**Hand-over: visit to a maker of foam model aircraft**

They want a micro digital servo with metal gears for rudders, elevators and nose wheels. Their plastic-geared ones strip teeth in hard landings. They would take 50,000 a year, some of them sold as spares.

On 4.8 V from the receiver it must:
- turn an arm ±90°, at 500°/s unloaded
- give 0.18 N·m at stall and 0.06 N·m in ordinary work (0.6 kg on a 10 mm arm)
- draw no more than 1 A at stall
- have less than 2° of free play at the arm
- weigh at most 15 g with its lead

**Fit**
- It sits between two rails 27 mm apart, 4 mm thick, in a pocket 12.6 mm wide. One rail goes in last, so the lead end need not pass between them.
- It hangs on the rails by two 2 mm screws, 33 mm apart on the centre line.
- Room: 19 mm below the rails' top face, 16 mm above it, 43 mm overall length. The lead may leave under either rail.
- Their arms take a 40-tooth straight spline, 4.5 mm across and 2 mm long, with an M2 screw that needs 4 mm of thread.
- The receiver is 110 mm away. It has three 0.64 mm pins at 2.54 mm pitch with supply in the middle, and sends ordinary servo pulses, 1.5 ms for centre.

**Use**
Flights last ten to fifteen minutes, with constant small corrections. Models live in dry rooms and fly in humid summer air. They land in grass and dust, not in water.

**Cost**
Works cost of 7 euros at most, ready to ship.

**Our side**
We are a small-drives maker. In house or close by we have presses, plastic and metal injection moulding, sliding-head lathes, milling, wire bending, heat treatment, grinding (no holes under 2 mm), electronics assembly and gear cutting from module 0.3 up. Suppliers cover die casting, sintering, rubber, cut film and foam, springs, bearings, motors and fasteners.

The designer's answer:

**What the arm asks of the motor**

The pocket leaves room for a brushed motor of about 10 x 8 x 12 mm. One on the market gives 1.6 mN·m at 1 A and runs free at 18,500 rpm. I allow 4% loss in bridge, shunt and lead and 13% in each of four gear stages, so 55% of the torque arrives. For 0.18 N·m the ratio must be at least 180 / (1.6 x 0.55) = 205. For 500°/s it may be at most 111,000 / 500 = 222. I take 207.

At stall a 10 mm arm pushes with 18 N. That, with the tooth force of the last stage, is the load case for shaft, bearings and housing.

**Folding 207:1 into a 12 mm width**

Three stages would need about 5.9:1 each. Even with 7-tooth pinions at module 0.3, our finest hob, the wheels would be about 12.6 mm across, which fills the pocket and leaves nothing for housing walls. Four stages keep every wheel to 9.6 mm or less.

Set in a row, four stages span 22.95 mm between the end axes and 29.2 mm over the teeth, which is too long for 27 mm. So the train folds back and forth between two axes 5.85 mm apart, with the motor 5.4 mm beyond them. From motor to output is then 11.25 mm.

The motor stands upright beside the output. Lying down it would need a worm or a crown gear. A worm loses more than 13%, and the torque has only 1% to spare; a crown gear needs a special cutter and careful setting in depth.

Teeth are 7:29, 8:31, 9:30 and 8:31. Pinions get a profile shift of 0.5 to 0.55 module, which takes off most of the undercut, and wheels get the same amount negative. Nominal contact ratio is 1.23 to 1.32.

**Teeth that grow toward the arm**

Wheel faces are 0.8, 1.0, 1.4 and 2.4 mm. In the last mesh 180 N·mm at 4.65 mm radius is 39 N, or 41 N along the line of action. On flanks of 0.41 and 1.59 mm radius this gives about 1,380 MPa at the pitch point, and more near the pinion's root. Both gears there must be hardened steel: a case-hardened 16MnCr5 pinion on a 420 stainless wheel at 48 HRC.

The third wheel sees 12 N and about 960 MPa, so it is 42CrMo4 strip at about 30 HRC. The first two wheels see 1.3 and 4 N and can be brass, with a brass motor pinion and a bronze first cluster pinion.

Each cluster is a pinion pressed into a wheel. The teeth run on through a turned-down collar and bite into the wheel's bore, so no key or weld is needed.

**Holding the output shaft**

The last mesh lies between two bearings 11.5 mm apart. With the loads in their worst directions the upper one takes 51 N and the lower one 21 N.

Above, a shielded 5 x 8 x 2.5 ball bearing sits in the cover. An open one would be 0.5 mm thinner, but would take in fine dust from landings. A plain nylon hole would stand the pressure, but its clearance and wear would show as play at the arm. Below, a second ball bearing loses to a bronze bush on cost: 21 N on 1.17 x 2.25 mm is only 8.0 MPa, and slow, greased bronze bears over 20.

The shaft's lower spindle is 1.57 mm across and also carries the second cluster. Its root sees 21 N x 6.2 mm / 0.38 mm³ = 340 MPa, or about 550 with the notch at its 0.2 mm radius. Steel at 48 HRC yields above 1,000 MPa, and ordinary work brings a third of the load. The other two clusters run on a hardened 1.2 mm pin held at both ends, with a bronze shim at each end of the stack.

A push on the spline goes through a cone on the spindle into the bush and the deck. It misses the second cluster and the potentiometer.

**Reading the angle, and stopping**

The potentiometer sits directly under the output, so no gear play lies between arm and reading. A sprung D hole grips the spindle's flat and lets it slide. The controller works over ±90°. A dog on the output gear meets lugs in the cover at ±95°, and the potentiometer ends at ±105°.

**Three mouldings**

A separate deck carries motor, bush, pin and potentiometer. Moulded in one with the case, it would leave no way to solder the board under the motor without a bottom lid. As a loose deck, the drive unit is soldered and centred on the bench, then lowered in. The deck is PA6-GF30 for stiffness. Its bush seat and motor pilot are reamed after moulding, since they set gear centres.

Case and cover are PA6, which fills the cover's walls of about 0.4 mm outside the screw holes more readily than ABS. The mounting tabs belong to the cover, as the ball bearing does, so the ball bearing's load reaches the rails without crossing the seam. A push on the arm does cross it, through the four case screws.

Nylon grows about 0.7% from dry to room air, which is 0.04 mm over 5.85 mm. The cover's pin seat is therefore moulded 0.03 mm nearer the output.

**Making 50,000 a year for 7 euros**

The volume pays for moulds and press tools. The output gear combines wheel, spline, dog and spindle. Cut from bar, it would need turning, two tooth-cutting operations and milling. Metal injection moulding gives all of these at once, and only the neck, screw hole, journal, spindle and thrust cone are finished afterwards. This is the choice that cost decides most clearly.

Wheels are blanked from strip, reamed and hobbed. Pinions and bush are turned from bar, shims are stamped, and pad and label are die-cut. Motor, potentiometer, ball bearing, pin, screws, plug and lead are bought.

**Board and lead**

The board lies flat under the motor, soldered to the motor's tabs and the potentiometer's legs, so the lead is the only wiring inside. Its bridge transistors take 2.9 A, and a shunt at the bridge's foot shows the controller the motor's current.

The motor stands on the board, while the potentiometer ends 8 mm above it. The lead therefore leaves at the output end, under the potentiometer. A soft relief sits in an open slot of the case, and a tongue on the deck shuts the slot and squeezes the relief by 0.35 mm.

**Building and opening it**

1. Press bush and pin into the deck, glue in the motor, clip in the potentiometer, thread the lead through its relief, and solder the board to lead, motor and potentiometer.
2. Lower the unit with its relief into the case, onto a foam pad.
3. Stack shim and clusters, greased. The second cluster rests on the bush's neck until the output spindle passes through it.
4. Add the output gear and the upper shim, then the cover with its bearing, and four screws.

The journal slides in the ball bearing, so the cover lifts off and gears can be changed. The board is soldered in and is not a service part.

**Check against the brief**

- Pocket 27 x 12.6 mm: met, 26.4 x 12.0. The relief passes 4.7 mm below the rail.
- Below, above, overall: met by the bare servo, 17.0 of 19, 14.9 of 16 and 38.6 of 43 mm. Whether arm and screw head fit the 1.1 mm left above the spline is to be asked of the buyer.
- Rail screws, spline, M2 thread, plug: met as given.
- Lead: met, about 125 mm from relief to plug for a distance of 110.
- Mass: 14 g of 15 by estimate, of which the lead is about 1 g; not certain until a servo is weighed.
- Travel: met, ±90°.
- Speed: 535°/s without friction; to be tested.
- Stall torque: 0.182 N·m from a cold motor, with assumed losses; a warm one can miss 0.18 N·m (see Current). To be tested.
- Working torque: a third of stall, about 0.5 W in the winding; temperature and wear life to be tested.
- Current: about 0.97 A at stall with the motor's rated winding; to be tested, since windings vary by more than the 3% to spare. Left alone, strong windings would pass 1 A and weak ones miss 0.18 N·m, a full-speed reversal would draw about twice the stall current for an instant, and a fresh pack at 6 V would raise all stall loads by a quarter. The controller therefore holds the winding to 0.97 A within 2%, trimmed on each board. At the top end, 0.99 A, that leaves 10 mA for the logic; at the low end, 0.95 A, it still gives 0.18 N·m. The rated resistance, 4.8 ohms, is the highest, and the rated torque at 1 A the lowest, that we accept. That holds cold: 10 K of warmth adds 4% to copper's resistance, so a 4.8 ohm winding then passes only 0.92 A and misses 0.18 N·m. The limit on resistance must come down to allow for heat.
- Free play: tooth backlash gives 0.34°. With all bearing play I estimate 1.5°; to be tested.
- Pulses and centring: to be tested.
- Hard landings: not shown. We need the shock on the arm from the buyer; teeth, pin and lugs must then be worked out for it and drop-tested.
- Humid air: the pin seat allows for growth to room air only. What summer air adds must be worked out for the last mesh, then tested.
- Cost: not costed. The moulded output gear, single ball bearing, brass wheels and directly soldered board serve it.

Weak spots that remain:
- At stall, shafts bend and the last two stages may fall just below a contact ratio of 1 in the worst servos (estimate 0.93), so they may run rough there. The pin must become thicker and its seats truer than 0.085 mm.
- The stop lugs see 42 N on 0.88 mm², or 47 MPa, which is high for damp nylon: it yields at about 40. The cover needs a stronger grade, such as the deck's.
- Even at 0.97 A a stall puts 4.5 W into the winding, so a long one can burn the motor, inside a foam model. The controller therefore cuts a lasting stall back to a current the motor can bear. The arm then holds less, but never under the 0.06 N·m of ordinary work, which takes 0.32 A. How soon and how far it must cut back, only the test of a stalled motor can tell.
- The shaft has no seal, only a 0.1 mm gap, so fine dust can reach the bearing. Its shields keep out most of it, but they don't touch the inner ring.
- Nothing holds the arm without power.

Release waits for the changes and answers named above, for the costing and the tests still open in the list above, for a test of what a stalled motor survives, and for a trial of the shielded bearing in dust.

design.py (build123d, millimetres) builds the pieces and their assembly, and ends with product, the parts list, where each made piece names the folder of its shop programs. Its other words: bodies: what moves as one, the first standing still; joins: how the copies of a body hold; joints: a tree, each at 0 in the pose drawn; couples: gears, screws, belts and cables; cables: drawn only; order: each copy with the way it comes from, and how far; show: about six seconds of the product at work; yearly: how many are made in a year; spec: the ratings, loads, sizes and flows of such a product; drives: what moves each axis; tools: tool points with their payload; tolerances: datums, sizes and fits that matter, by piece. Part 1 of 2:

FILE: design.py
"""Micro digital metal-gear servo: one output axis, four spur stages (207:1), potentiometer feedback, three-core lead."""
import math

from build123d import *


# ---- Outside. Heights are from the base; +x runs toward the output and the lead.
LENGTH, WIDTH = 26.4, 12.0
SEAM_Z, TOP_Z = 17.0, 23.7
CASE_DRAFT, COVER_DRAFT = 1.0, 0.7
CASE_CORNER, BASE_R, COVER_CORNER, EDGE_R, SEAM_CHAMFER = 1.0, 0.65, 0.35, 0.3, 0.1
TAB_SPAN, TAB_T, TAB_ROOT_R = 38.6, 1.4, 0.3
MOUNT_PITCH, MOUNT_D = 33.0, 2.8  # for 2 mm mounting screws
OUTPUT_X = 5.85
BOSS_R, LOBE_R, BOSS_Z, BLEND_R = 5.75, 2.75, 28.3, 0.15
STEP_R, STEP_LOBE_R, STEP_Z = 5.0, 1.55, 28.8
PIP_R, PIP_Z = 1.25, 29.1
SCREW_X, SCREW_Y = 12.0, 4.75
SCREW_D, SCREW_HEAD_D, SCREW_HEAD_H = 1.2, 2.3, 0.65
SCREW_L = 10.0
RECESS_D, RECESS_DEPTH = 2.5, 0.4
LABEL_SIZE, LABEL_CORNER, LABEL_T, LABEL_X = 8.0, 0.2, 0.1, -7.0

# ---- Inside of case and cover
CASE_WALL, RIM_WALL, FLOOR_T, ROOM_DRAFT = 1.0, 0.65, 1.0, 0.8
COVER_WALL, BOSS_WALL, ROOF_T, INSIDE_R = 0.85, 0.8, 1.0, 0.3
CASE_POST_R, COVER_POST_R = 1.15, 1.55
PILOT_D, PILOT_DEPTH, SCREW_CLEAR_D = 0.95, 4.5, 1.35
FIT, SNUG = 0.1, 0.05  # play a side between mouldings, and where a seat locates a part
LEAD_IN, SHORT_LEAD_IN = 0.3, 0.2  # the short one where a seat is only about 1 mm deep
DECK_Z, DECK_T, DECK_RIM = 15.2, 1.0, 1.1
LIP_Z, GAP_R, GAP_Z = 17.9, 5.7, 16.6  # lip and rim are cut down round wheel 1
CEILING_Z = 25.6
LUG_Z, LUG_R, LUG_L = 24.2, 4.05, 2.2
SHAFT_HOLE_D = 5.2
BUSH_SEAT_D, BUSH_BOSS_D, BUSH_BOSS_L = 2.4, 4.4, 1.0  # the boss hangs under the deck and pilots the potentiometer

# ---- Gear train, stage by stage from the motor
MODULE = 0.3
PINION_TEETH = {1: 7, 2: 8, 3: 9, 4: 8}
WHEEL_TEETH = {1: 29, 2: 31, 3: 30, 4: 31}
SHIFT = {1: 0.55, 2: 0.5, 3: 0.5, 4: 0.5}  # plus on the pinion, against undercut; minus on the wheel
PINION_ADDENDUM = 1.4  # in modules: short of a pointed tip, with a contact ratio over 1.2 in every stage
WHEEL_Z = {1: 17.0, 2: 18.2, 3: 19.7, 4: 21.5}  # each at the bottom of its end play
WHEEL_T = {1: 0.8, 2: 1.0, 3: 1.4, 4: 2.4}
WHEEL_BORE = {1: 2.4, 2: 2.6, 3: 2.4}
PRESSURE_ANGLE, BACKLASH = 20, 0.02  # backlash is cut on the wheels only
COLLAR_PRESS = {1: 0.02, 2: 0.035, 3: 0.05}  # the toothed collar is this much larger than its wheel's bore, at most
COLLAR_BAND = {1: 0.008, 2: 0.02, 3: 0.02}  # how far under that it may be; wider on the hardened pinions
COLLAR_BORE, COLLAR_BORE_L = 1.3, WHEEL_T[3] + 0.2  # relief in the bore of pinion 3
END_PLAY, CLUSTER_PLAY = 0.15, 0.1  # of the output and of the middle stack; of cluster 2 between bush and output gear
BORE_LEAD_IN = 0.15  # as much as a pinion's rim has room for
CENTRES = {k: MODULE * (PINION_TEETH[k] + WHEEL_TEETH[k]) / 2 for k in SHIFT}
RATIO = {k: WHEEL_TEETH[k] / PINION_TEETH[k] for k in SHIFT}
PINION_TIP_R = {k: MODULE * (PINION_TEETH[k] / 2 + PINION_ADDENDUM) for k in SHIFT}
WHEEL_TIP_R = {k: MODULE * (WHEEL_TEETH[k] / 2 + 1 - SHIFT[k]) for k in SHIFT}
PIN_X = OUTPUT_X - CENTRES[4]
MOTOR_X = PIN_X - CENTRES[1]
PIN_D, PIN_L, PIN_Z, PIN_BOSS_R = 1.2, 12.0, 15.65, 1.6
PIN_PRESS, RUNNING_PLAY = 0.09, 0.03  # the pin is pressed between crush ribs, and shut in between two blind seats
LOWER_SEAT_D, CRUSH_RIBS, CRUSH_RIB_R = PIN_D + 0.01, 3, 0.15
CUT_POSITION, MOULDED_POSITION = 0.04, 0.085  # zones of the reamed bores and of the pin's seats, which set the centre distances
UPPER_SEAT_BAND, POCKET_BAND = 0.035, 0.045  # plus or minus, on the cover's seats of the pin and of the ball bearing
HARD_BORE_BAND = 0.02  # how far over size the bore of a hardened pinion may be
SWELL_ALLOWANCE = 0.03  # nylon grows in room air, so the cover's pin seat is moulded this much nearer the output
UPPER_SEAT_X, UPPER_SEAT_D = PIN_X + SWELL_ALLOWANCE, PIN_D + 0.02
RUNNING_BORE = {1: PIN_D + RUNNING_PLAY, 2: 1.6, 3: PIN_D + RUNNING_PLAY}
SHIM_D, SHIM_BORE, SHIM_T = 2.2, 1.3, 0.1
PIN_BOSS_Z = WHEEL_Z[1] - SHIM_T
PINION_TOP = {1: WHEEL_Z[3], 2: WHEEL_Z[4] - CLUSTER_PLAY, 3: CEILING_Z - SHIM_T - END_PLAY}
MOTOR_PINION_Z, MOTOR_PINION_L, MOTOR_PINION_BORE = 16.7, 1.6, 0.985

# ---- Deck bush, the output's lower bearing and thrust seat
BUSH_BORE, BUSH_NECK_D, BUSH_NECK_BORE, BUSH_PRESS = 1.2, 2.4, 1.7, 0.025
BUSH_FLANGE_D, BUSH_FLANGE_T = 3.8, 0.4
BUSH_Z = DECK_Z - BUSH_BOSS_L
THRUST_Z = DECK_Z + DECK_T + BUSH_FLANGE_T  # the neck's bore ends here, in the drill's cone

# ---- Output gear: it runs in the ball bearing above its wheel and in the deck bush below
TIP_Z, SPLINE_L = 31.9, 2.0
SPLINE_TEETH, SPLINE_D, SPLINE_ROOT_D = 40, 4.5, 4.16  # servo spline, 40 straight teeth
NECK_D, COLLAR_Z = 3.9, 29.0
ARM_SCREW_D, ARM_TAP_DRILL = 2.0, 1.6  # M2 arm screw
ARM_THREAD_L, ARM_HOLE_L = 4.0, 5.0
BEARING_BORE, BEARING_D, BEARING_W = 5.0, 8.0, 2.5  # MR85ZZ, shielded against dust
INNER_RING_D, OUTER_RING_BORE = 5.9, 7.1
JOURNAL_D, POCKET_PRESS = 4.99, 0.08  # the journal slides in the bearing, which stays in the cover
HUB_D, HUB_Z = 5.8, CEILING_Z - END_PLAY  # meets the inner ring only, under a pull
DOG_R, DOG_W, DOG_Z = WHEEL_TIP_R[4], 1.9, HUB_Z - FIT
SPINDLE_D, SPINDLE_END_D = RUNNING_BORE[2] - RUNNING_PLAY, BUSH_BORE - RUNNING_PLAY  # in cluster 2, and in the deck bush
SPINDLE_L, SPINDLE_TIP_D, SPINDLE_TIP_L, SPINDLE_ROOT_R = 10.0, 0.6, 0.5, 0.2
FLAT_X, FLAT_L = 0.35, 2.6  # the flat that turns the potentiometer
TRAVEL, STOP_ANGLE = 90, 95

# ---- Motor, potentiometer, board and pad
MOTOR_D, MOTOR_FLATS, MOTOR_L, MOTOR_CAP_L = 10.0, 8.0, 12.0, 1.5
MOTOR_BOSS_D, MOTOR_BOSS_L, MOTOR_TAIL_D, MOTOR_SHAFT_D = 4.0, 0.8, 2.6, 1.0
TERMINAL_Y, TERMINAL_W, TERMINAL_T, TERMINAL_HOLE = 2.9, 0.7, 0.2, 1.0
CRADLE_WALL, CRADLE_H, GLUE_GAP, MOTOR_PILOT_D = 0.8, 2.5, 0.06, MOTOR_BOSS_D + 0.02
POT_L, POT_W, POT_H = 8.8, 7.2, 4.0
POT_SHAFT_D, POT_SHAFT_L, POT_GRIP = 2.4, 2.3, 0.01
WIPER_D, WIPER_T, WIPER_Z, WIPER_FLOAT = 5.8, 1.0, -3.1, 0.3  # it floats further each way than the output can move
CLIP_W, CLIP_T, CLIP_Y, CLIP_BARB = 2.4, 0.6, 3.95, 0.4
LEG_X, LEG_PITCH, LEG_W, LEG_T, LEG_HOLE = 1.6, 1.8, 0.55, 0.25, 0.9
BOARD_L, BOARD_W, BOARD_T, BOARD_CORNER, BOARD_TAIL_HOLE = 21.8, 9.0, 0.8, 1.0, 3.0
BOARD_TOP = DECK_Z - MOTOR_L
LEAD_PAD_X, LEAD_PAD_PITCH, LEAD_HOLE = 7.3, 1.8, 0.7
LEG_PROUD, LEG_TIP_W = 0.4, 0.15  # legs and motor tabs are pointed, to find their holes
PAD_L, PAD_W, PAD_CORNER, PAD_FREE_T, PAD_X = 3.2, 4.4, 0.5, 2.0, -9.2

# ---- Lead, strain relief and plug
CORE_D, LEAD_Z = 1.1, 6.5
RELIEF_TIP_X, RELIEF_ROOT, RELIEF_TIP, RELIEF_CORNER = 19.0, (6.0, 3.6), (4.7, 2.1), 0.5
RELIEF_NECK, RELIEF_FLANGE_T = (4.6, 2.4), 0.8
RELIEF_BORE = (3 * CORE_D + 0.04, CORE_D + 0.04)
RELIEF_SQUEEZE = 0.35  # the slot is this much lower than the neck, so that the relief grips the lead
SLOT_Z = LEAD_Z - (RELIEF_NECK[1] - RELIEF_SQUEEZE) / 2
TONGUE_Z = 2 * LEAD_Z - SLOT_Z
PLUG_PITCH, PLUG_PIN = 2.54, 0.64  # JR servo socket for 0.64 square header pins
PLUG_L, PLUG_BACK_L, PLUG_BACK, PLUG_NOSE = 13.0, 4.7, (7.9, 2.8), (7.6, 2.54)
PLUG_WAY, PLUG_FINGER, PLUG_WINDOW = 1.7, (5.9, 8.0), 9.8
PLUG_PLACE = Location((9.0, -39.4, 5.3)) * Rot(0, 0, -141.5) * Rot(0, 11.5, 0) * Rot(-26, 0, 0)
BAND_L, BAND_BORE, BAND_T = 2.4, 2.4, 0.1
# The middle core's way from the relief to the band: x, y, z and the ribbon's twist.
LEAD_WAY = [
    (22.0, -0.5, 6.4, 28), (24.8, -1.6, 6.1, 62), (27.3, -3.2, 5.7, 82), (29.2, -5.5, 5.1, 93), (30.6, -9.0, 4.5, 100),
    (31.0, -13.0, 3.7, 103), (30.7, -17.3, 3.0, 105), (29.2, -21.7, 2.4, 105), (26.8, -25.3, 2.0, 100), (23.7, -28.0, 1.8, 95),
    (20.2, -29.5, 1.8, 90), (16.9, -29.8, 1.8, 90), (13.3, -29.1, 1.8, 90), (9.6, -27.1, 1.8, 88), (7.1, -24.0, 2.0, 85),
    (5.9, -20.0, 2.5, 78), (6.3, -15.2, 3.1, 72), (8.3, -10.8, 3.8, 70), (10.9, -8.3, 4.3, 74), (14.0, -6.8, 4.8, 80),
    (17.4, -6.3, 5.3, 86), (20.9, -7.2, 5.8, 92), (23.7, -9.8, 6.3, 97), (25.4, -13.6, 6.8, 103), (25.9, -17.6, 7.1, 108),
    (25.1, -22.4, 7.4, 113), (23.1, -27.2, 7.5, 115), (20.4, -31.2, 7.4, 115), (17.7, -33.7, 7.2, 108),
]
BAND_AT, BAND_HEADING, BAND_TWIST = (13.5, -36.5, 6.7), (-0.82, -0.55, -0.17), 65

BASE = (Align.CENTER, Align.CENTER, Align.MIN)
HANGING = (Align.CENTER, Align.CENTER, Align.MAX)
SCREW_SPOTS = [(sx * SCREW_X, sy * SCREW_Y) for sx in (-1, 1) for sy in (-1, 1)]


def level(z):
    return Plane.XY.offset(z)


def end_wall_x(z, inset=0.0):
    """Where the lower case's drafted end wall stands at height z."""
    return LENGTH / 2 - inset - (SEAM_Z - z) * math.tan(math.radians(CASE_DRAFT))


def double_d(d, flats):
    with BuildSketch() as outline:
        Circle(d / 2)
        Rectangle(2 * d, flats, mode=Mode.INTERSECT)
    return outline.sketch


def gear_outline(teeth, shift, tip_r, backlash=0.0):
    """Involute teeth, one of them on +X."""
    alpha, pitch_r = math.radians(PRESSURE_ANGLE), MODULE * teeth / 2
    base_r, root_r = pitch_r * math.cos(alpha), pitch_r - MODULE * (1.25 - shift)
    half = (MODULE * (math.pi / 2 + 2 * shift * math.tan(alpha)) - backlash) / (2 * pitch_r) + math.tan(alpha) - alpha
    start_r = max(base_r, root_r)
    flank = []
    for r in (start_r + (tip_r - start_r) * f for f in (0, 0.1, 0.3, 0.6, 1)):
        roll = math.acos(min(base_r / r, 1))
        flank.append((r, half - math.tan(roll) + roll))
    step, foot = 2 * math.pi / teeth, flank[0][1]

    def at(r, angle):
        return r * math.cos(angle), r * math.sin(angle)

    with BuildLine() as tooth:
        Spline([at(r, -a) for r, a in flank])
        ThreePointArc(at(tip_r, -flank[-1][1]), at(tip_r, 0), at(*flank[-1]))
        Spline([at(r, a) for r, a in reversed(flank)])
        ThreePointArc(at(root_r, foot), at(root_r, step / 2), at(root_r, step - foot))
        if start_r > root_r:
            Line(at(root_r, -foot), at(start_r, -foot))
            Line(at(start_r, foot), at(root_r, foot))
    with BuildSketch() as outline:
        make_face([edge.rotate(Axis.Z, k * 360 / teeth) for k in range(teeth) for edge in tooth.edges()])
    return outline.sketch


def wheel_teeth(stage):
    return gear_outline(WHEEL_TEETH[stage], -SHIFT[stage], WHEEL_TIP_R[stage], BACKLASH)


def pinion_teeth(stage):
    return gear_outline(PINION_TEETH[stage], SHIFT[stage], PINION_TIP_R[stage])


def spline_outline():
    with BuildSketch() as outline:
        Polygon(*[Vector((SPLINE_ROOT_D if k % 2 else SPLINE_D) / 2, 0).rotate(Axis.Z, k * 180 / SPLINE_TEETH) for k in range(2 * SPLINE_TEETH)], align=None)
    return outline.sketch


def room_outline(inset, post_r):
    """The case's plan, set in from its outside and scalloped round the four screw posts."""
    with BuildSketch() as outline:
        Rectangle(LENGTH - 2 * inset, WIDTH - 2 * inset)
        with Locations(*SCREW_SPOTS):
            Circle(post_r, mode=Mode.SUBTRACT)
        fillet(outline.vertices(), 2 * INSIDE_R)
    return outline.sketch


def room(inset, post_r, mouth_z, floor_z):
    """A drafted hollow of that plan, rounded into its floor."""
    with BuildPart() as hollow:
        extrude(level(mouth_z) * room_outline(inset, post_r), amount=floor_z - mouth_z, taper=ROOM_DRAFT)
        fillet(hollow.edges().filter_by_position(Axis.Z, floor_z - 0.01, floor_z + 0.01), INSIDE_R)
    return hollow.part


def keyhole_outline(big_r, small_r, blend):
    """A circle on the output axis run into a smaller one on the middle pin."""
    big, small, apart = Vector(OUTPUT_X, 0), Vector(PIN_X, 0), CENTRES[4]
    along = (apart ** 2 + (small_r + blend) ** 2 - (big_r + blend) ** 2) / (2 * apart)
    centre = small + Vector(along, math.sqrt((small_r + blend) ** 2 - along ** 2))
    on_big, on_small = big + (centre - big).normalized() * big_r, small + (centre - small).normalized() * small_r
    with BuildSketch() as outline:
        with BuildLine():
            mirror(RadiusArc(on_big, on_small, blend), about=Plane.XZ)
            ThreePointArc(on_big, (OUTPUT_X + big_r, 0), (on_big.X, -on_big.Y))
            ThreePointArc(on_small, (PIN_X - small_r, 0), (on_small.X, -on_small.Y))
        face = make_face(mode=Mode.PRIVATE).face()
        add(face if face.normal_at().Z > 0 else -face)
    return outline.sketch


def motor_outline(grow=0.0):
    return double_d(MOTOR_D + 2 * grow, MOTOR_FLATS + 2 * grow)


def slot_outline(bottom_z, play=0.0):
    """The lead slot seen along x; it widens toward the rim."""
    half = RELIEF_NECK[0] / 2 - play
    low, high = (half + (z - SLOT_Z) * math.tan(math.radians(CASE_DRAFT)) for z in (bottom_z, SEAM_Z))
    with BuildSketch() as outline:
        Polygon((-low, bottom_z), (low, bottom_z), (high, SEAM_Z), (-high, SEAM_Z), align=None)
    return outline.sketch


def case_body(inset=0.0):
    """The lower case's drafted outside."""
    with BuildPart() as body:
        with BuildSketch(level(SEAM_Z)):
            RectangleRounded(LENGTH - 2 * inset, WIDTH - 2 * inset, CASE_CORNER)
        extrude(amount=-SEAM_Z, taper=CASE_DRAFT)
    return body.part


def lead_in(x, y, z, d, depth, down=True):
    """The cone that chamfers the mouth of an upright hole."""
    wide, narrow = d / 2 + depth, d / 2
    if down:
        return Solid.make_cone(narrow, wide, depth, Plane((x, y, z - depth)))
    return Solid.make_cone(wide, narrow, depth, Plane((x, y, z)))


def make_case():
    with BuildPart() as case:
        add(case_body())
        fillet(case.edges().group_by(Axis.Z)[0], BASE_R)
        chamfer(case.edges().group_by(Axis.Z)[-1], SEAM_CHAMFER)
        # Seat of the deck, and the room under its ledge
        extrude(level(SEAM_Z) * room_outline(RIM_WALL, CASE_POST_R), amount=DECK_Z - SEAM_Z, mode=Mode.SUBTRACT)
        chamfer(case.faces().sort_by(Axis.Z)[-1].inner_wires()[0].edges(), LEAD_IN)
        add(room(CASE_WALL, CASE_POST_R + SNUG, DECK_Z, FLOOR_T), mode=Mode.SUBTRACT)
        # Slot for the strain relief
        extrude(Plane.YZ.offset(LENGTH / 2 - 2) * slot_outline(SLOT_Z), amount=3, mode=Mode.SUBTRACT)
        # Pilot holes of the thread-forming screws
        with Locations(*[(x, y, SEAM_Z) for x, y in SCREW_SPOTS]):
            Cylinder(PILOT_D / 2, PILOT_DEPTH, align=HANGING, mode=Mode.SUBTRACT)
        add([lead_in(x, y, SEAM_Z, PILOT_D, 0.15) for x, y in SCREW_SPOTS], mode=Mode.SUBTRACT)
    return case.part


def blended_boss():
    """The cover's boss and lobe, on a foot that lies in the roof and carries the blend out to the rounded edges."""
    foot = BLEND_R + 0.01
    with BuildPart() as boss:
        extrude(level(TOP_Z) * keyhole_outline(BOSS_R + foot, LOBE_R + foot, 0.6 - foot), amount=-2 * EDGE_R)
        extrude(level(TOP_Z) * keyhole_outline(BOSS_R, LOBE_R, 0.6), amount=BOSS_Z - TOP_Z, taper=COVER_DRAFT)
        fillet(boss.edges().group_by(Axis.Z)[-1], 0.25)
        fillet(boss.faces().filter_by(Plane.XY).group_by(Axis.Z)[1][0].inner_wires()[0].edges(), BLEND_R)
    return boss.part


def make_cover():
    with BuildPart() as cover:
        with BuildSketch(level(SEAM_Z)):
            RectangleRounded(LENGTH, WIDTH, COVER_CORNER + 0.1)
        extrude(amount=TOP_Z - SEAM_Z, taper=COVER_DRAFT)
        fillet(cover.edges().group_by(Axis.Z)[-1], EDGE_R)
        # Mounting tabs
        with BuildPart() as tabs:
            with BuildSketch(level(SEAM_Z)):
                RectangleRounded(TAB_SPAN, WIDTH, COVER_CORNER)
            extrude(amount=TAB_T, taper=COVER_DRAFT)
            fillet(tabs.edges().group_by(Axis.Z)[-1], BLEND_R)
        with BuildSketch(Plane.XZ):
            with Locations((LENGTH / 2 - 0.05, SEAM_Z + TAB_T)):
                Rectangle(TAB_ROOT_R, TAB_ROOT_R, align=(Align.MIN, Align.MIN))
                with Locations((TAB_ROOT_R, TAB_ROOT_R)):
                    Circle(TAB_ROOT_R, mode=Mode.SUBTRACT)
            mirror(about=Plane.YZ)
        extrude(amount=WIDTH / 2 - COVER_CORNER - 0.15, both=True)
        with Locations((-MOUNT_PITCH / 2, 0, SEAM_Z), (MOUNT_PITCH / 2, 0, SEAM_Z)):
            Cylinder(MOUNT_D / 2, TAB_T, align=BASE, mode=Mode.SUBTRACT)
        # Boss with its lobe, the step over the bearing and the pip over the middle pin
        add(blended_boss())
        extrude(level(BOSS_Z) * keyhole_outline(STEP_R, STEP_LOBE_R, 0.4), amount=STEP_Z - BOSS_Z, taper=3)
        fillet(cover.edges().group_by(Axis.Z)[-1], 0.2)
        fillet(cover.faces().filter_by(Plane.XY).group_by(Axis.Z)[-2][0].inner_wires()[0].edges(), BLEND_R)
        with BuildSketch(level(STEP_Z)):
            with Locations((PIN_X, 0)):
                Circle(PIP_R)
        extrude(amount=PIP_Z - STEP_Z, taper=2)
        fillet(cover.edges().group_by(Axis.Z)[-1], 0.2)
        # Screw recesses and holes
        with Locations(*[(x, y, TOP_Z) for x, y in SCREW_SPOTS]):
            Cylinder(RECESS_D / 2, RECESS_DEPTH, align=HANGING, mode=Mode.SUBTRACT)
            Cone(SCREW_CLEAR_D / 2 + (TOP_Z - SEAM_Z) * math.tan(math.radians(0.55)), SCREW_CLEAR_D / 2, TOP_Z - SEAM_Z, align=HANGING, mode=Mode.SUBTRACT)
        # Gear room
        room_top = TOP_Z - ROOF_T
        add(room(COVER_WALL, COVER_POST_R, SEAM_Z, room_top), mode=Mode.SUBTRACT)
        dome_foot = room_top - INSIDE_R
        extrude(level(dome_foot) * keyhole_outline(BOSS_R - BOSS_WALL, LOBE_R - BOSS_WALL, 0.6), amount=CEILING_Z - dome_foot, taper=COVER_DRAFT, mode=Mode.SUBTRACT)
        # Bearing pocket, relieved over the inner ring
        with Locations((OUTPUT_X, 0, CEILING_Z)):
            Cylinder((BEARING_D - POCKET_PRESS) / 2, BEARING_W, align=BASE, mode=Mode.SUBTRACT)
            Cylinder(OUTER_RING_BORE / 2, BEARING_W + 0.1, align=BASE, mode=Mode.SUBTRACT)
            Cylinder(SHAFT_HOLE_D / 2, STEP_Z - CEILING_Z, align=BASE, mode=Mode.SUBTRACT)
        add(lead_in(OUTPUT_X, 0, CEILING_Z, BEARING_D - POCKET_PRESS, LEAD_IN, down=False), mode=Mode.SUBTRACT)
        # Stop lugs: each face lies flat against the output gear's dog, just past the end of travel
        lug_root = CEILING_Z + LEAD_IN + FIT
        with BuildSketch(level(lug_root)):
            with Locations(Location((OUTPUT_X, 0), STOP_ANGLE)):
                with Locations((0, DOG_W / 2)):
                    Rectangle(BOSS_R, LUG_L, align=(Align.MIN, Align.MIN))
            with Locations((OUTPUT_X, 0)):
                Circle(BOSS_R - BOSS_WALL / 2, mode=Mode.INTERSECT)
                Circle(LUG_R, mode=Mode.SUBTRACT)
        lug = extrude(amount=LUG_Z - lug_root, taper=0.5, mode=Mode.PRIVATE)
        add([lug, lug.mirror(Plane.XZ)])
        # Upper seat of the middle pin
        with Locations((UPPER_SEAT_X, 0, CEILING_Z)):
            Cylinder(UPPER_SEAT_D / 2, PIP_Z - ROOF_T - CEILING_Z, align=BASE, mode=Mode.SUBTRACT)
        add(lead_in(UPPER_SEAT_X, 0, CEILING_Z, UPPER_SEAT_D, LEAD_IN, down=False), mode=Mode.SUBTRACT)
    return cover.part


def deck_moulding(stock=0.0):
    """Carries motor, middle pin, bush and potentiometer; its lip locates the cover and its tongue shuts the lead slot"""
    plate_top = DECK_Z + DECK_T
    with BuildPart() as deck:
        extrude(level(DECK_Z) * room_outline(RIM_WALL + FIT, CASE_POST_R + FIT), amount=SEAM_Z - DECK_Z)
        extrude(level(SEAM_Z) * room_outline(COVER_WALL + FIT, COVER_POST_R + FIT + SNUG), amount=LIP_Z - SEAM_Z, taper=3)
        chamfer(deck.edges().group_by(Axis.Z)[-1], LEAD_IN)
        add(room(RIM_WALL + DECK_RIM, COVER_POST_R + DECK_RIM, LIP_Z, plate_top), mode=Mode.SUBTRACT)
        with Locations((PIN_X, 0, GAP_Z)):
            Cylinder(GAP_R, LIP_Z - GAP_Z, align=BASE, mode=Mode.SUBTRACT)
        # Tongue, flush with the end wall
        with BuildPart() as tongue:
            extrude(Plane.YZ.offset(LENGTH / 2 - 2) * slot_outline(TONGUE_Z, SNUG), amount=3)
            add(case_body(), mode=Mode.INTERSECT)
            with Locations((end_wall_x(TONGUE_Z, CASE_WALL - SNUG), 0, 0)):
                Box(LENGTH, WIDTH, SEAM_Z, align=(Align.MAX, Align.CENTER, Align.MIN), mode=Mode.SUBTRACT)
        # Motor cradle
        extrude(Location((MOTOR_X, 0, DECK_Z)) * motor_outline(GLUE_GAP + CRADLE_WALL), amount=-CRADLE_H)
        extrude(Location((MOTOR_X, 0, DECK_Z)) * motor_outline(GLUE_GAP), amount=-CRADLE_H, mode=Mode.SUBTRACT)
        mouth = deck.faces().filter_by(Plane.XY).sort_by_distance((MOTOR_X, 0, DECK_Z - 2 * CRADLE_H))[0]
        chamfer(mouth.inner_wires()[0].edges(), LEAD_IN)
        # Boss of the bush
        with Locations((OUTPUT_X, 0, DECK_Z)):
            Cylinder(BUSH_BOSS_D / 2, BUSH_BOSS_L, align=HANGING)
        chamfer(deck.edges(Select.LAST).group_by(Axis.Z)[0], LEAD_IN)
        # The bush's seat and the motor's pilot hole; stock is left in both for the reamer
        for x, d in ((OUTPUT_X, BUSH_SEAT_D), (MOTOR_X, MOTOR_PILOT_D)):
            with Locations((x, 0, BUSH_Z)):
                Cylinder(d / 2 - stock, plate_top - BUSH_Z, align=BASE, mode=Mode.SUBTRACT)
        add(lead_in(OUTPUT_X, 0, plate_top, BUSH_SEAT_D - 2 * stock, LEAD_IN + stock), mode=Mode.SUBTRACT)
        add(lead_in(MOTOR_X, 0, DECK_Z, MOTOR_PILOT_D - 2 * stock, SHORT_LEAD_IN + stock, down=False), mode=Mode.SUBTRACT)
        # Boss of the middle pin
        with BuildSketch(level(plate_top)):
            with Locations((PIN_X, 0)):
                Circle(PIN_BOSS_R)
        extrude(amount=PIN_BOSS_Z - plate_top, taper=3)
        # Its seat: the ribs grip the pin without bursting the boss
        with BuildSketch(level(PIN_Z)):
            with Locations((PIN_X, 0)):
                Circle(LOWER_SEAT_D / 2)
                with PolarLocations((PIN_D - PIN_PRESS) / 2 + CRUSH_RIB_R, CRUSH_RIBS):
                    Circle(CRUSH_RIB_R, mode=Mode.SUBTRACT)
        extrude(amount=PIN_BOSS_Z - PIN_Z, mode=Mode.SUBTRACT)
        add(lead_in(PIN_X, 0, PIN_BOSS_Z, PIN_D - 2 * PIN_PRESS, LEAD_IN), mode=Mode.SUBTRACT)
        # Notches for the potentiometer's clips
        with Locations(*[(OUTPUT_X, side * (CLIP_Y - SNUG + 1), DECK_Z) for side in (-1, 1)]):
            Box(CLIP_W + 2 * SNUG, 2, LIP_Z - DECK_Z, align=BASE, mode=Mode.SUBTRACT)
    return deck.part


def make_deck():
    return deck_moulding()


def bush_profile():
    """The deck bush's outside as (radius, height): seat with its lead-in, flange, and the neck that rises past wheel 1."""
    seat_r, seat_l, flange_top = (BUSH_SEAT_D + BUSH_PRESS) / 2, BUSH_BOSS_L + DECK_T, THRUST_Z - BUSH_Z
    return [(seat_r - FIT, 0), (seat_r, SHORT_LEAD_IN), (seat_r, seat_l), (BUSH_FLANGE_D / 2, seat_l), (BUSH_FLANGE_D / 2, flange_top),
            (BUSH_NECK_D / 2, flange_top), (BUSH_NECK_D / 2, WHEEL_Z[2] - BUSH_Z)]


def make_deck_bush():
    """Bears the end of the output's spindle. Its cone leads the spindle in and takes a push on the spline; cluster 2 rests on its neck"""
    profile = bush_profile()
    length, cone_top = profile[-1][1], THRUST_Z - BUSH_Z
    with BuildPart() as bush:
        with BuildSketch(Plane.XZ):
            Polygon((BUSH_BORE / 2, 0), *profile, (BUSH_BORE / 2, length), align=None)
        revolve(axis=Axis.Z)
        with Locations((0, 0, cone_top)):
            Cylinder(BUSH_NECK_BORE / 2, length - cone_top, align=BASE, mode=Mode.SUBTRACT)
            Cone(0, BUSH_NECK_BORE / 2, drill_point(BUSH_NECK_BORE), align=HANGING, mode=Mode.SUBTRACT)
    return bush.part


def make_strain_relief():
    """Built along x about the lead's centre line, with the case's own x."""
    outer, inner = end_wall_x(LEAD_Z + RELIEF_ROOT[1] / 2), end_wall_x(SLOT_Z, CASE_WALL) - SNUG
    with BuildPart() as relief:
        for x, size in ((outer, RELIEF_ROOT), (RELIEF_TIP_X, RELIEF_TIP)):
            with BuildSketch(Plane.YZ.offset(x)):
                RectangleRounded(*size, RELIEF_CORNER)
        loft()
        fillet(relief.edges().group_by(Axis.X)[-1], 0.2)
        # Neck and inner flange
        with BuildSketch(Plane.YZ.offset(inner)):
            Rectangle(*RELIEF_NECK)
        extrude(amount=outer - inner)
        with BuildSketch(Plane.YZ.offset(inner)):
            RectangleRounded(*RELIEF_ROOT, RELIEF_CORNER)
        extrude(amount=-RELIEF_FLANGE_T)
        with BuildSketch(Plane.YZ):
            SlotOverall(*RELIEF_BORE)
        extrude(amount=RELIEF_TIP_X + 1, mode=Mode.SUBTRACT)
    return relief.part


def drill_point(d):
    return d / 2 / math.tan(math.radians(59))


def spindle_profile():
    """The output's spindle as (radius, height) from its tip: lead-in, journal in the deck bush, thrust cone, and the axle of cluster 2."""
    cone = [(d / 2, THRUST_Z - WHEEL_Z[4] - drill_point(BUSH_NECK_BORE - d)) for d in (SPINDLE_END_D, SPINDLE_D)]
    return [(SPINDLE_TIP_D / 2, -SPINDLE_L), (SPINDLE_END_D / 2, SPINDLE_TIP_L - SPINDLE_L), *cone, (SPINDLE_D / 2, 0)]


def output_moulding(stock=0.0):
    """The output gear as it leaves the furnace, with the wheel's underside at 0; stock is left on journal and spindle."""
    shoulder, collar, height = (z - WHEEL_Z[4] for z in (HUB_Z, COLLAR_Z, TIP_Z))
    journal_r = JOURNAL_D / 2 + stock
    with BuildPart() as gear:
        # Spline, chamfered at its tip
        extrude(level(collar) * spline_outline(), amount=height - collar)
        with Locations((0, 0, height)):
            Cone(SPLINE_ROOT_D / 2 - 0.05 + height, SPLINE_ROOT_D / 2 - 0.05, height, align=HANGING, mode=Mode.INTERSECT)
        # Journal, whose end shows as the collar under the spline
        with BuildSketch(Plane.XZ):
            Polygon((0, 0), (HUB_D / 2, 0), (HUB_D / 2, shoulder), (journal_r, shoulder),
                    (journal_r, collar - SHORT_LEAD_IN - stock), (journal_r - SHORT_LEAD_IN - stock, collar), (0, collar), align=None)
        revolve(axis=Axis.Z)
        # Wheel, and the stop dog in the part of its rim that never meshes
        extrude(wheel_teeth(4), amount=WHEEL_T[4])
        with BuildSketch():
            Rectangle(DOG_R, DOG_W, align=(Align.MIN, Align.CENTER))
            Circle(DOG_R, mode=Mode.INTERSECT)
        extrude(amount=DOG_Z - WHEEL_Z[4])
        # Spindle, whose stock grows toward the wheel for draft, and its flat
        with BuildSketch(Plane.XZ):
            Polygon((0, -SPINDLE_L), *((r + stock * (2 + z / SPINDLE_L), z) for r, z in spindle_profile()), (0, 0), align=None)
        revolve(axis=Axis.Z)
        fillet(gear.edges(Select.LAST).filter_by(GeomType.CIRCLE).group_by(Axis.Z)[-1].sort_by(SortBy.RADIUS)[0], SPINDLE_ROOT_R)
        with Locations((FLAT_X + stock, 0, -SPINDLE_L)):
            Box(SPINDLE_D, 2 * SPINDLE_D, FLAT_L, align=(Align.MIN, Align.CENTER, Align.MIN), mode=Mode.SUBTRACT)
    return gear.part


def make_output_gear():
    collar, height = COLLAR_Z - WHEEL_Z[4], TIP_Z - WHEEL_Z[4]
    with BuildPart() as gear:
        add(output_moulding())
        # Neck under the spline
        with BuildSketch(level(collar)):
            Circle(SPLINE_D)
            Circle(NECK_D / 2, mode=Mode.SUBTRACT)
        extrude(amount=height - SPLINE_L - collar, mode=Mode.SUBTRACT)
        # Tapped hole for the arm screw
        with Locations((0, 0, height)):
            Cylinder(ARM_SCREW_D / 2, ARM_THREAD_L, align=HANGING, mode=Mode.SUBTRACT)
            Cylinder(ARM_TAP_DRILL / 2, ARM_HOLE_L, align=HANGING, mode=Mode.SUBTRACT)
        with Locations((0, 0, height - ARM_HOLE_L)):
            Cone(0, ARM_TAP_DRILL / 2, drill_point(ARM_TAP_DRILL), align=HANGING, mode=Mode.SUBTRACT)
    return gear.part


def wheel(cluster):
    """A cluster's wheel, driven by the stage of the same number"""
    with BuildPart() as part:
        extrude(wheel_teeth(cluster), amount=WHEEL_T[cluster])
        Cylinder(WHEEL_BORE[cluster] / 2, WHEEL_T[cluster], align=BASE, mode=Mode.SUBTRACT)
        add(lead_in(0, 0, WHEEL_T[cluster], WHEEL_BORE[cluster], SHORT_LEAD_IN), mode=Mode.SUBTRACT)
    return part.part


def tooth_ends(stage, length):
    """The top of a pinion's blank as (radius, height), chamfered for the wheel that slides into mesh from above."""
    return [(PINION_TIP_R[stage], length - LEAD_IN), (PINION_TIP_R[stage] - LEAD_IN, length)]


def pinion_profile(cluster):
    """The turned blank of a cluster's pinion as (radius, height): collar with its lead-in, then the full teeth."""
    collar_r, tip_r = (WHEEL_BORE[cluster] + COLLAR_PRESS[cluster]) / 2, PINION_TIP_R[cluster + 1]
    return [(collar_r - 0.08, 0), (collar_r, 0.15), (collar_r, WHEEL_T[cluster]), (tip_r, WHEEL_T[cluster]), *tooth_ends(cluster + 1, PINION_TOP[cluster] - WHEEL_Z[cluster])]


def motor_pinion_profile():
    return [(PINION_TIP_R[1], 0), *tooth_ends(1, MOTOR_PINION_L)]


def hobbed(stage, profile, bore, entered_from_above=False):
    """A pinion cut from its turned blank, with a lead-in at the end of the bore where its shaft enters."""
    length = profile[-1][1]
    with BuildPart() as part:
        with BuildSketch(Plane.XZ):
            Polygon((bore / 2, 0), *profile, (bore / 2, length), align=None)
        revolve(axis=Axis.Z)
        extrude(pinion_teeth(stage), amount=length, mode=Mode.INTERSECT)
        add(lead_in(0, 0, length if entered_from_above else 0, bore, BORE_LEAD_IN, down=entered_from_above), mode=Mode.SUBTRACT)
    return part.part


def pinion(cluster):
    """A cluster's pinion, which runs on its own bore; the teeth run on through the collar and bite into the wheel"""
    return hobbed(cluster + 1, pinion_profile(cluster), RUNNING_BORE[cluster], entered_from_above=cluster == 2)


def make_wheel_1():
    return wheel(1)


def make_wheel_2():
    return wheel(2)


def make_wheel_3():
    return wheel(3)


def make_pinion_1():
    return pinion(1)


def make_pinion_2():
    return pinion(2)


def make_pinion_3():
    """The steel wheel squeezes the collar, so the bore is relieved there and runs on the pin only above it"""
    with BuildPart() as part:
        add(pinion(3))
        with Locations((0, 0, COLLAR_BORE_L)):
            Cylinder(COLLAR_BORE / 2, COLLAR_BORE_L, align=HANGING, mode=Mode.SUBTRACT)
            Cone(COLLAR_BORE / 2, 0, drill_point(COLLAR_BORE), align=BASE, mode=Mode.SUBTRACT)
    return part.part


def make_motor_pinion():
    """Pressed on while the shaft's far end is backed through the motor's tail"""
    return hobbed(1, motor_pinion_profile(), MOTOR_PINION_BORE)


def make_thrust_shim():
    with BuildPart() as shim:
        with BuildSketch():
            Circle(SHIM_D / 2)
            Circle(SHIM_BORE / 2, mode=Mode.SUBTRACT)
        extrude(amount=SHIM_T)
    return shim.part


def board_holes():
    """Each connector's holes as (x, y, diameter), seen from the side of the parts."""
    return {
        "lead": [(LEAD_PAD_X, k * LEAD_PAD_PITCH, LEAD_HOLE) for k in (-1, 0, 1)],
        "potentiometer": [(LEG_X, k * LEG_PITCH, LEG_HOLE) for k in (-1, 0, 1)],
        "motor": [(MOTOR_X, k * TERMINAL_Y, TERMINAL_HOLE) for k in (-1, 1)],
    }


def make_board():
    with BuildPart() as board:
        with BuildSketch() as outline:
            Rectangle(BOARD_L, BOARD_W)
            chamfer(outline.vertices(), BOARD_CORNER)
            with Locations((MOTOR_X, 0)):
                Circle(BOARD_TAIL_HOLE / 2, mode=Mode.SUBTRACT)
            for x, y, d in sum(board_holes().values(), []):
                with Locations((x, y)):
                    Circle(d / 2, mode=Mode.SUBTRACT)
        extrude(amount=BOARD_T)
    return board.part


def make_pad():
    """Foam under the motor end of the board, drawn at its free thickness"""
    with BuildPart() as pad:
        with BuildSketch():
            RectangleRounded(PAD_L, PAD_W, PAD_CORNER)
        extrude(amount=PAD_FREE_T)
    return pad.part


def make_label():
    with BuildPart() as label:
        with BuildSketch():
            RectangleRounded(LABEL_SIZE, LABEL_SIZE, LABEL_CORNER)
        extrude(amount=LABEL_T)
    return label.part


# ---- Bought parts
def make_motor_stator():
    """Can with its magnets and front bush, hanging from the front face."""
    with BuildPart() as stator:
        extrude(motor_outline(), amount=MOTOR_CAP_L - MOTOR_L)
        Cylinder(MOTOR_BOSS_D / 2, MOTOR_BOSS_L, align=BASE)
        chamfer(stator.edges().group_by(Axis.Z)[-1], 0.2)
        Cylinder(MOTOR_SHAFT_D / 2 + 0.015, MOTOR_L, mode=Mode.SUBTRACT)
        with Locations((0, 0, -0.8)):
            Cylinder(MOTOR_FLATS / 2 - 0.45, MOTOR_L, align=HANGING, mode=Mode.SUBTRACT)
    return stator.part


def make_motor_end_cap():
    """Brush carrier with the rear bush and the two solder tabs, standing on the face that meets the board."""
    with BuildPart() as cap:
        extrude(motor_outline(), amount=MOTOR_CAP_L)
        Cylinder(MOTOR_TAIL_D / 2, 0.6, align=HANGING)
        Cylinder(MOTOR_SHAFT_D / 2 + 0.015, 2 * MOTOR_CAP_L, mode=Mode.SUBTRACT)
        with Locations((0, -TERMINAL_Y), (0, TERMINAL_Y)):
            Box(TERMINAL_W, TERMINAL_T, BOARD_T + LEG_PROUD, align=HANGING)
        chamfer(cap.edges().group_by(Axis.Z)[0].filter_by(Axis.Y), (TERMINAL_W - LEG_TIP_W) / 2)
    return cap.part


def make_motor_rotor():
    """Shaft, three-pole armature and commutator."""
    with BuildPart() as rotor:
        with Locations((0, 0, -1.6)):
            Cylinder(MOTOR_FLATS / 2 - 0.65, 6.5, align=HANGING)
            with PolarLocations(2.6, 3):
                Box(2.4, 0.8, 6.5, align=HANGING, mode=Mode.SUBTRACT)
        with Locations((0, 0, -0.85)):
            Cylinder(1.0, MOTOR_L - MOTOR_CAP_L - 0.9, align=HANGING)
        with Locations((0, 0, 0.1 - MOTOR_L)):
            Cylinder(MOTOR_SHAFT_D / 2, MOTOR_PINION_Z + MOTOR_PINION_L - BOARD_TOP - 0.1, align=BASE)
        chamfer(rotor.edges().group_by(Axis.Z)[-1], 0.1)
    return rotor.part


def make_potentiometer():
    """Body with two clips and three legs, hanging from the face that meets the deck."""
    shank, pin, board = LEG_PITCH / 2 - 0.3, LEG_W / 2, BOARD_TOP - DECK_Z
    tip, barb = board - BOARD_T - LEG_PROUD, DECK_T + FIT
    with BuildPart() as body:
        with BuildSketch():
            RectangleRounded(POT_L, POT_W, 0.8)
        extrude(amount=-POT_H)
        with BuildSketch(Plane.YZ) as clips:
            Polygon((POT_W / 2, -POT_H), (CLIP_Y + CLIP_T, -POT_H), (CLIP_Y + CLIP_T, barb + 1), (CLIP_Y + 0.15, barb + 1), (CLIP_Y - CLIP_BARB, barb + 0.15),
                    (CLIP_Y - CLIP_BARB, barb), (CLIP_Y, barb), (CLIP_Y, 0.7 - POT_H), (POT_W / 2, 0.7 - POT_H), align=None)
            mirror(about=Plane.YZ)
        extrude(clips.sketch, amount=CLIP_W / 2, both=True)
        # Room of the wiper disc, the hollow shaft's bore, and the recess that the deck's boss pilots
        with Locations((0, 0, WIPER_Z - WIPER_FLOAT)):
            Cylinder(WIPER_D / 2 + FIT, WIPER_T + 2 * WIPER_FLOAT, align=BASE, mode=Mode.SUBTRACT)
        Cylinder(POT_SHAFT_D / 2 + 0.02, POT_H, align=HANGING, mode=Mode.SUBTRACT)
        Cylinder((BUSH_BOSS_D + SNUG) / 2, BUSH_BOSS_L + FIT, align=HANGING, mode=Mode.SUBTRACT)
        # Legs: wide strips that narrow to pins just above the board
        with BuildSketch(Plane.YZ.offset(LEG_X - OUTPUT_X)):
            with GridLocations(LEG_PITCH, 0, 3, 1):
                Polygon((-LEG_TIP_W / 2, tip), (LEG_TIP_W / 2, tip), (pin, tip + LEG_PROUD), (pin, board), (shank, board + 0.2), (shank, -POT_H),
                        (-shank, -POT_H), (-shank, board + 0.2), (-pin, board), (-pin, tip + LEG_PROUD), align=None)
        extrude(amount=LEG_T / 2, both=True)
    return body.part


def make_potentiometer_shaft():
    """Hollow shaft with the wiper disc. The sprung flat of its hole holds the spindle without play and lets it slide, so it takes neither push nor side load."""
    foot = WHEEL_Z[4] - SPINDLE_L - DECK_Z
    with BuildPart() as shaft:
        with Locations((0, 0, WIPER_Z)):
            Cylinder(WIPER_D / 2, WIPER_T, align=BASE)
        with Locations((0, 0, foot)):
            Cylinder(POT_SHAFT_D / 2, POT_SHAFT_L, align=BASE)
        with BuildSketch(level(foot)):
            Circle(SPINDLE_END_D / 2)
            with Locations((FLAT_X - POT_GRIP, 0)):
                Rectangle(SPINDLE_D, SPINDLE_D, align=(Align.MIN, Align.CENTER), mode=Mode.SUBTRACT)
        extrude(amount=POT_SHAFT_L, mode=Mode.SUBTRACT)
        add(lead_in(0, 0, foot + POT_SHAFT_L, FLAT_X, 2 * LEAD_IN), mode=Mode.SUBTRACT)
    return shaft.part


def ring(bore, outside):
    with BuildPart() as part:
        Cylinder(outside / 2, BEARING_W, align=BASE)
        Cylinder(bore / 2, BEARING_W, align=BASE, mode=Mode.SUBTRACT)
        chamfer(part.edges().filter_by(GeomType.CIRCLE), 0.08)
    return part.part


def make_bearing_inner_ring():
    return ring(BEARING_BORE, INNER_RING_D)


def make_bearing_outer_ring():
    """With its balls, cage and shields as one"""
    with BuildPart() as part:
        add(ring(OUTER_RING_BORE, BEARING_D))
        with Locations((0, 0, 0.2)):
            Cylinder(OUTER_RING_BORE / 2, BEARING_W - 0.4, align=BASE)
            Cylinder(INNER_RING_D / 2 + 0.02, BEARING_W - 0.4, align=BASE, mode=Mode.SUBTRACT)
    return part.part


def make_middle_pin():
    with BuildPart() as pin:
        Cylinder(PIN_D / 2, PIN_L, align=BASE)
        chamfer(pin.edges().filter_by(GeomType.CIRCLE), PIN_D / 10)
    return pin.part


def make_case_screw():
    with BuildPart() as screw:
        Cylinder(SCREW_HEAD_D / 2, SCREW_HEAD_H, align=BASE)
        fillet(screw.edges().group_by(Axis.Z)[-1], 0.35)
        Cylinder(SCREW_D / 2, SCREW_L, align=HANGING)
        chamfer(screw.edges().group_by(Axis.Z)[0], 0.25)
        # Cross recess
        for plane in (Plane.XZ, Plane.YZ):
            with BuildSketch(plane):
                Polygon((-0.25, 0.05), (0.25, 0.05), (0.75, SCREW_HEAD_H), (-0.75, SCREW_HEAD_H), align=None)
            extrude(amount=0.16, both=True, mode=Mode.SUBTRACT)
    return screw.part


def make_plug_housing():
    """x runs from the lead end to the nose."""
    ways, top = [(k * PLUG_PITCH, 0) for k in (-1, 0, 1)], PLUG_NOSE[1] / 2
    with BuildPart() as plug:
        with BuildSketch(Plane.YZ) as nose:
            Rectangle(*PLUG_NOSE)
            chamfer(nose.vertices().group_by(Axis.Y)[0], 0.4)  # the key
        extrude(amount=PLUG_L)
        with BuildSketch(Plane.YZ):
            Rectangle(*PLUG_BACK)
        extrude(amount=PLUG_BACK_L)
        with BuildSketch(Plane.YZ):
            with Locations(*ways):
                Rectangle(PLUG_WAY, PLUG_WAY)
        extrude(amount=PLUG_L - 0.8, mode=Mode.SUBTRACT)
        # Funnels for the header pins
        with BuildSketch(Plane.YZ.offset(PLUG_L)):
            with Locations(*ways):
                Rectangle(PLUG_WAY, PLUG_WAY)
        extrude(amount=-0.8, taper=30, mode=Mode.SUBTRACT)
        # Window across the contacts, and the slits that free the three latch fingers
        with Locations(((PLUG_FINGER[1] + PLUG_WINDOW) / 2, 0, top)):
            Box(PLUG_WINDOW - PLUG_FINGER[1], PLUG_BACK[0], 0.7, align=HANGING, mode=Mode.SUBTRACT)
        with Locations(*[(sum(PLUG_FINGER) / 2, k * PLUG_PITCH, top) for k in (-1.5, -0.5, 0.5, 1.5)]):
            Box(PLUG_FINGER[1] - PLUG_FINGER[0], 1.2, 0.7, align=HANGING, mode=Mode.SUBTRACT)
    return plug.part


def make_plug_contact():
    """Crimp barrel, socket box, and the lug that the latch finger holds."""
    side, box_x = PLUG_WAY - 0.04, PLUG_FINGER[1] + 0.02
    with BuildPart() as contact:
        with BuildSketch(Plane.YZ.offset(box_x)):
            RectangleRounded(side, side, 0.3)
            Rectangle(PLUG_PIN, PLUG_PIN, mode=Mode.SUBTRACT)
        extrude(amount=PLUG_L - 0.82 - box_x)
        with BuildSketch(Plane.YZ.offset(1.5)):
            Circle(CORE_D / 2 + 0.15)
            Circle(CORE_D / 2, mode=Mode.SUBTRACT)
        extrude(amount=box_x - 1.5)
        with Locations((box_x, 0, side / 2)):
            Box(0.8, 1.0, 0.3, align=(Align.MIN, Align.CENTER, Align.MIN))
    return contact.part


def make_marker_band():
    with BuildPart() as band:
        with BuildSketch():
            Circle(BAND_BORE / 2 + BAND_T)
            Circle(BAND_BORE / 2, mode=Mode.SUBTRACT)
        extrude(amount=BAND_L / 2, both=True)
    return band.part


def across(heading, twist):
    """The unit vector from the ribbon's middle core to its brown one."""
    ahead = Vector(heading).normalized()
    right = ahead.cross(Vector(0, 0, 1)).normalized()
    return right * math.cos(math.radians(twist)) + right.cross(ahead) * math.sin(math.radians(twist))


def core_way(k):
    """Points and headings of one core from its board hole to its contact: k is 1 for brown, 0 for red, -1 for orange."""
    bend_r = LEAD_Z - BOARD_TOP
    way = [((LEAD_PAD_X, -k * LEAD_PAD_PITCH, BOARD_TOP), (0, 0, 1)), ((LEAD_PAD_X + bend_r + 0.4, -k * CORE_D, LEAD_Z), (1, 0, 0)), ((RELIEF_TIP_X, -k * CORE_D, LEAD_Z), (1, 0, 0))]
    spine = [Vector(RELIEF_TIP_X, 0, LEAD_Z), *(Vector(p[:3]) for p in LEAD_WAY), Vector(BAND_AT)]
    for before, here, after, row in zip(spine, spine[1:], spine[2:], LEAD_WAY):
        way.append((here + across(after - before, row[3]) * (k * CORE_D), None))
    ahead = Vector(BAND_HEADING).normalized()
    bunched = across(ahead, BAND_TWIST + 120 * (k - 1)) * (CORE_D / math.sqrt(3))
    way.append((Vector(BAND_AT) + bunched, ahead))
    for x, y in ((0, PLUG_PITCH - 0.25), (1.5, PLUG_PITCH), (3, PLUG_PITCH)):
        way.append(((PLUG_PLACE * Location((x, -k * y, 0))).position, Plane(PLUG_PLACE).x_dir if x else None))
    return [["case", list(point), list(heading)] if heading else ["case", list(point)] for point, heading in way]


def standing(x, z, turn=0.0):
    return Location((x, 0, z), turn)

if __name__ == "__main__":
    shim, screw, contact = make_thrust_shim(), make_case_screw(), make_plug_contact()
    # Every gear is built with a tooth on +X. The clusters' wheels point a tooth at a gap of their pinions; the output gear shows a gap to a tooth.
    gap = {stage: 180 / teeth for stage, teeth in PINION_TEETH.items()}
    assembly = Compound(children=[
        Location() * make_case(),  # Case-1
        Location() * make_cover(),  # Cover-1
        Location() * make_deck(),  # Deck-1
        standing(0, LEAD_Z) * make_strain_relief(),  # Strain relief-1
        standing(OUTPUT_X, WHEEL_Z[4]) * make_output_gear(),  # Output gear-1
        standing(OUTPUT_X, BUSH_Z) * make_deck_bush(),  # Deck bush-1
        standing(OUTPUT_X, CEILING_Z) * make_bearing_inner_ring(),  # Bearing inner ring-1
        standing(OUTPUT_X, CEILING_Z) * make_bearing_outer_ring(),  # Bearing outer ring-1
        standing(PIN_X, PIN_Z) * make_middle_pin(),  # Middle pin-1
        *[standing(PIN_X, z) * shim for z in (PIN_BOSS_Z, PINION_TOP[3])],  # Thrust shim
        standing(PIN_X, WHEEL_Z[1], 180) * make_wheel_1(),  # First wheel-1
        standing(PIN_X, WHEEL_Z[1], gap[2]) * make_pinion_1(),  # First pinion-1
        standing(OUTPUT_X, WHEEL_Z[2], 180) * make_wheel_2(),  # Second wheel-1
        standing(OUTPUT_X, WHEEL_Z[2], 180 + gap[3]) * make_pinion_2(),  # Second pinion-1
        standing(PIN_X, WHEEL_Z[3]) * make_wheel_3(),  # Third wheel-1
        standing(PIN_X, WHEEL_Z[3]) * make_pinion_3(),  # Third pinion-1
        standing(MOTOR_X, MOTOR_PINION_Z, gap[1]) * make_motor_pinion(),  # Motor pinion-1
        standing(MOTOR_X, DECK_Z) * make_motor_stator(),  # Motor stator-1
        standing(MOTOR_X, BOARD_TOP) * make_motor_end_cap(),  # Motor end cap-1
        standing(MOTOR_X, DECK_Z) * make_motor_rotor(),  # Motor rotor-1
        standing(OUTPUT_X, DECK_Z) * make_potentiometer(),  # Potentiometer-1
        standing(OUTPUT_X, DECK_Z) * make_potentiometer_shaft(),  # Potentiometer shaft-1
        Location((0, 0, BOARD_TOP), (180, 0, 0)) * make_board(),  # Board-1
        standing(PAD_X, FLOOR_T) * make_pad(),  # Pad-1
        *[Location((x, y, TOP_Z - RECESS_DEPTH), 45) * screw for x, y in SCREW_SPOTS],  # Case screw
        standing(LABEL_X, TOP_Z) * make_label(),  # Label-1
        PLUG_PLACE * make_plug_housing(),  # Plug housing-1
        *[PLUG_PLACE * Location((0, k * PLUG_PITCH, 0)) * contact for k in (-1, 0, 1)],  # Plug contact
        Location(Plane(BAND_AT, z_dir=BAND_HEADING)) * make_marker_band(),  # Marker band-1
    ])

UP, DOWN = [0, 0, 1], [0, 0, -1]
MOTOR = "brushed DC motor M10, 10 x 8 x 12, 4.8 V, 18500 rpm, 4.8 ohm at most, 1.6 mN m at 1 A at least"
POTENTIOMETER = "servo potentiometer 5 kOhm, 210 degrees, hollow shaft with a sprung 1.2 mm D hole, with clips"
BEARING = "ball bearing MR85ZZ 5x8x2.5, shielded"
PLUG = "servo plug JR, 3 ways at 2.54 mm, 3 A, with crimp contacts"
CONTACTS = [f"Plug contact-{k}" for k in (1, 2, 3)]
CLUSTERS = {1: "First", 2: "Second", 3: "Third"}
STALL_TORQUE = 0.18  # N m: 1.6 mN m x 207, less 4 % in bridge, shunt and lead and 13 % in each stage

product = {
    "name": "Micro digital metal-gear servo",
    "yearly": 50000,
    "pieces": {
        "Case": {"folder": "case", "material": "PA6", "finish": "black plastic"},
        "Cover": {"folder": "cover", "material": "PA6", "finish": "black plastic"},
        "Deck": {"folder": "deck", "material": "PA6-GF30", "finish": "black plastic"},
        "Strain relief": {"folder": "strain_relief", "material": "TPE", "finish": "black rubber"},
        "Output gear": {"folder": "output_gear", "material": "stainless steel 420", "finish": "stainless steel"},
        "Deck bush": {"folder": "deck_bush", "material": "phosphor bronze", "finish": "bronze"},
        "First wheel": {"folder": "first_wheel", "material": "brass C260", "finish": "brass"},
        "Second wheel": {"folder": "second_wheel", "material": "brass C260", "finish": "brass"},
        "Third wheel": {"folder": "third_wheel", "material": "alloy steel 42CrMo4", "finish": "steel"},
        "First pinion": {"folder": "first_pinion", "material": "phosphor bronze", "finish": "bronze"},
        "Second pinion": {"folder": "second_pinion", "material": "case-hardening steel 16MnCr5", "finish": "steel"},
        "Third pinion": {"folder": "third_pinion", "material": "case-hardening steel 16MnCr5", "finish": "steel"},
        "Motor pinion": {"folder": "motor_pinion", "material": "brass C360", "finish": "brass"},
        "Thrust shim": {"folder": "thrust_shim", "material": "phosphor bronze", "finish": "bronze"},
        "Board": {"folder": "board", "material": "FR4", "finish": "green"},
        "Pad": {"folder": "pad", "material": "foam", "finish": "dark grey foam"},
        "Label": {"folder": "label", "material": "PET", "finish": "#d4d6da plastic"},
        "Middle pin": {"bought": "hardened and ground dowel pin 1.2 x 12, 58 HRC", "material": "bearing steel 100Cr6", "finish": "steel", "grams": 0.1},
        "Bearing inner ring": {"bought": BEARING, "material": "bearing steel 100Cr6", "finish": "steel", "grams": 0.12},
        "Bearing outer ring": {"bought": BEARING, "material": "bearing steel 100Cr6", "finish": "steel", "grams": 0.25},
        "Motor stator": {"bought": MOTOR, "material": "steel", "finish": "zinc steel", "grams": 2.2},
        "Motor end cap": {"bought": MOTOR, "material": "PA6", "finish": "black plastic", "grams": 0.2},
        "Motor rotor": {"bought": MOTOR, "material": "steel", "finish": "copper", "grams": 0.9},
        "Potentiometer": {"bought": POTENTIOMETER, "material": "PA6", "finish": "#3fae6a plastic", "grams": 0.35},
        "Potentiometer shaft": {"bought": POTENTIOMETER, "material": "acetal (POM)", "finish": "black plastic", "grams": 0.05},
        "Case screw": {"bought": "thread-forming screw for plastics 1.2 x 10, low pan head, cross recess", "material": "steel", "finish": "zinc steel", "grams": 0.1,
                       "threads": [{"male": True, "d": SCREW_D, "pitch": -0.4, "from": [0, 0, 0], "to": [0, 0, -SCREW_L]}]},
        "Plug housing": {"bought": PLUG, "material": "PA6", "finish": "black plastic", "grams": 0.2},
        "Plug contact": {"bought": PLUG, "material": "phosphor bronze", "finish": "gold", "grams": 0.07},
        "Marker band": {"bought": "cable marker sleeve, PVC, 2.4 mm bore", "material": "PVC", "finish": "white plastic", "grams": 0.01},
    },
    "tolerances": {
        "Deck": {"datums": [[OUTPUT_X, BUSH_BOSS_D / 2 + 1, DECK_Z], [PIN_X, LOWER_SEAT_D / 2, DECK_Z + DECK_T], [OUTPUT_X, BUSH_BOSS_D / 2, BUSH_Z + BUSH_BOSS_L / 2]],
                 "features": [{"at": [PIN_X, 0, DECK_Z + DECK_T], "position": MOULDED_POSITION},
                              *[{"at": [x, 0, DECK_Z + DECK_T / 2], "size": "H7", "position": CUT_POSITION} for x in (OUTPUT_X, MOTOR_X)]]},
        "Cover": {"features": [{"at": [OUTPUT_X, 0, CEILING_Z + BEARING_W / 2], "d": BEARING_D - POCKET_PRESS, "size": [-POCKET_BAND, POCKET_BAND]},
                               {"at": [UPPER_SEAT_X, 0, CEILING_Z + BEARING_W / 2], "d": UPPER_SEAT_D, "size": [-UPPER_SEAT_BAND, UPPER_SEAT_BAND], "position": MOULDED_POSITION}]},
        **{f"{name} pinion": {"features": [{"at": [0, 0, WHEEL_T[k] / 2], "d": WHEEL_BORE[k] + COLLAR_PRESS[k], "size": [-COLLAR_BAND[k], 0]},
                                           {"at": [0, 0, 2 * WHEEL_T[k]], "d": RUNNING_BORE[k], "size": "H7" if k == 1 else [0, HARD_BORE_BAND]}]} for k, name in CLUSTERS.items()},
        **{f"{name} wheel": {"features": [{"at": [0, 0, WHEEL_T[k] / 2], "size": "H6", "position": CUT_POSITION}]} for k, name in CLUSTERS.items()},
    },
    "bodies": {
        "case": ["Case-1"],
        # The inner ring is a sliding fit on the journal, and turns with it by friction
        "output": ["Output gear-1", "Bearing inner ring-1", "Potentiometer shaft-1"],
        "third cluster": ["Third wheel-1", "Third pinion-1"],
        "second cluster": ["Second wheel-1", "Second pinion-1"],
        "first cluster": ["First wheel-1", "First pinion-1"],
        "rotor": ["Motor rotor-1", "Motor pinion-1"],
    },
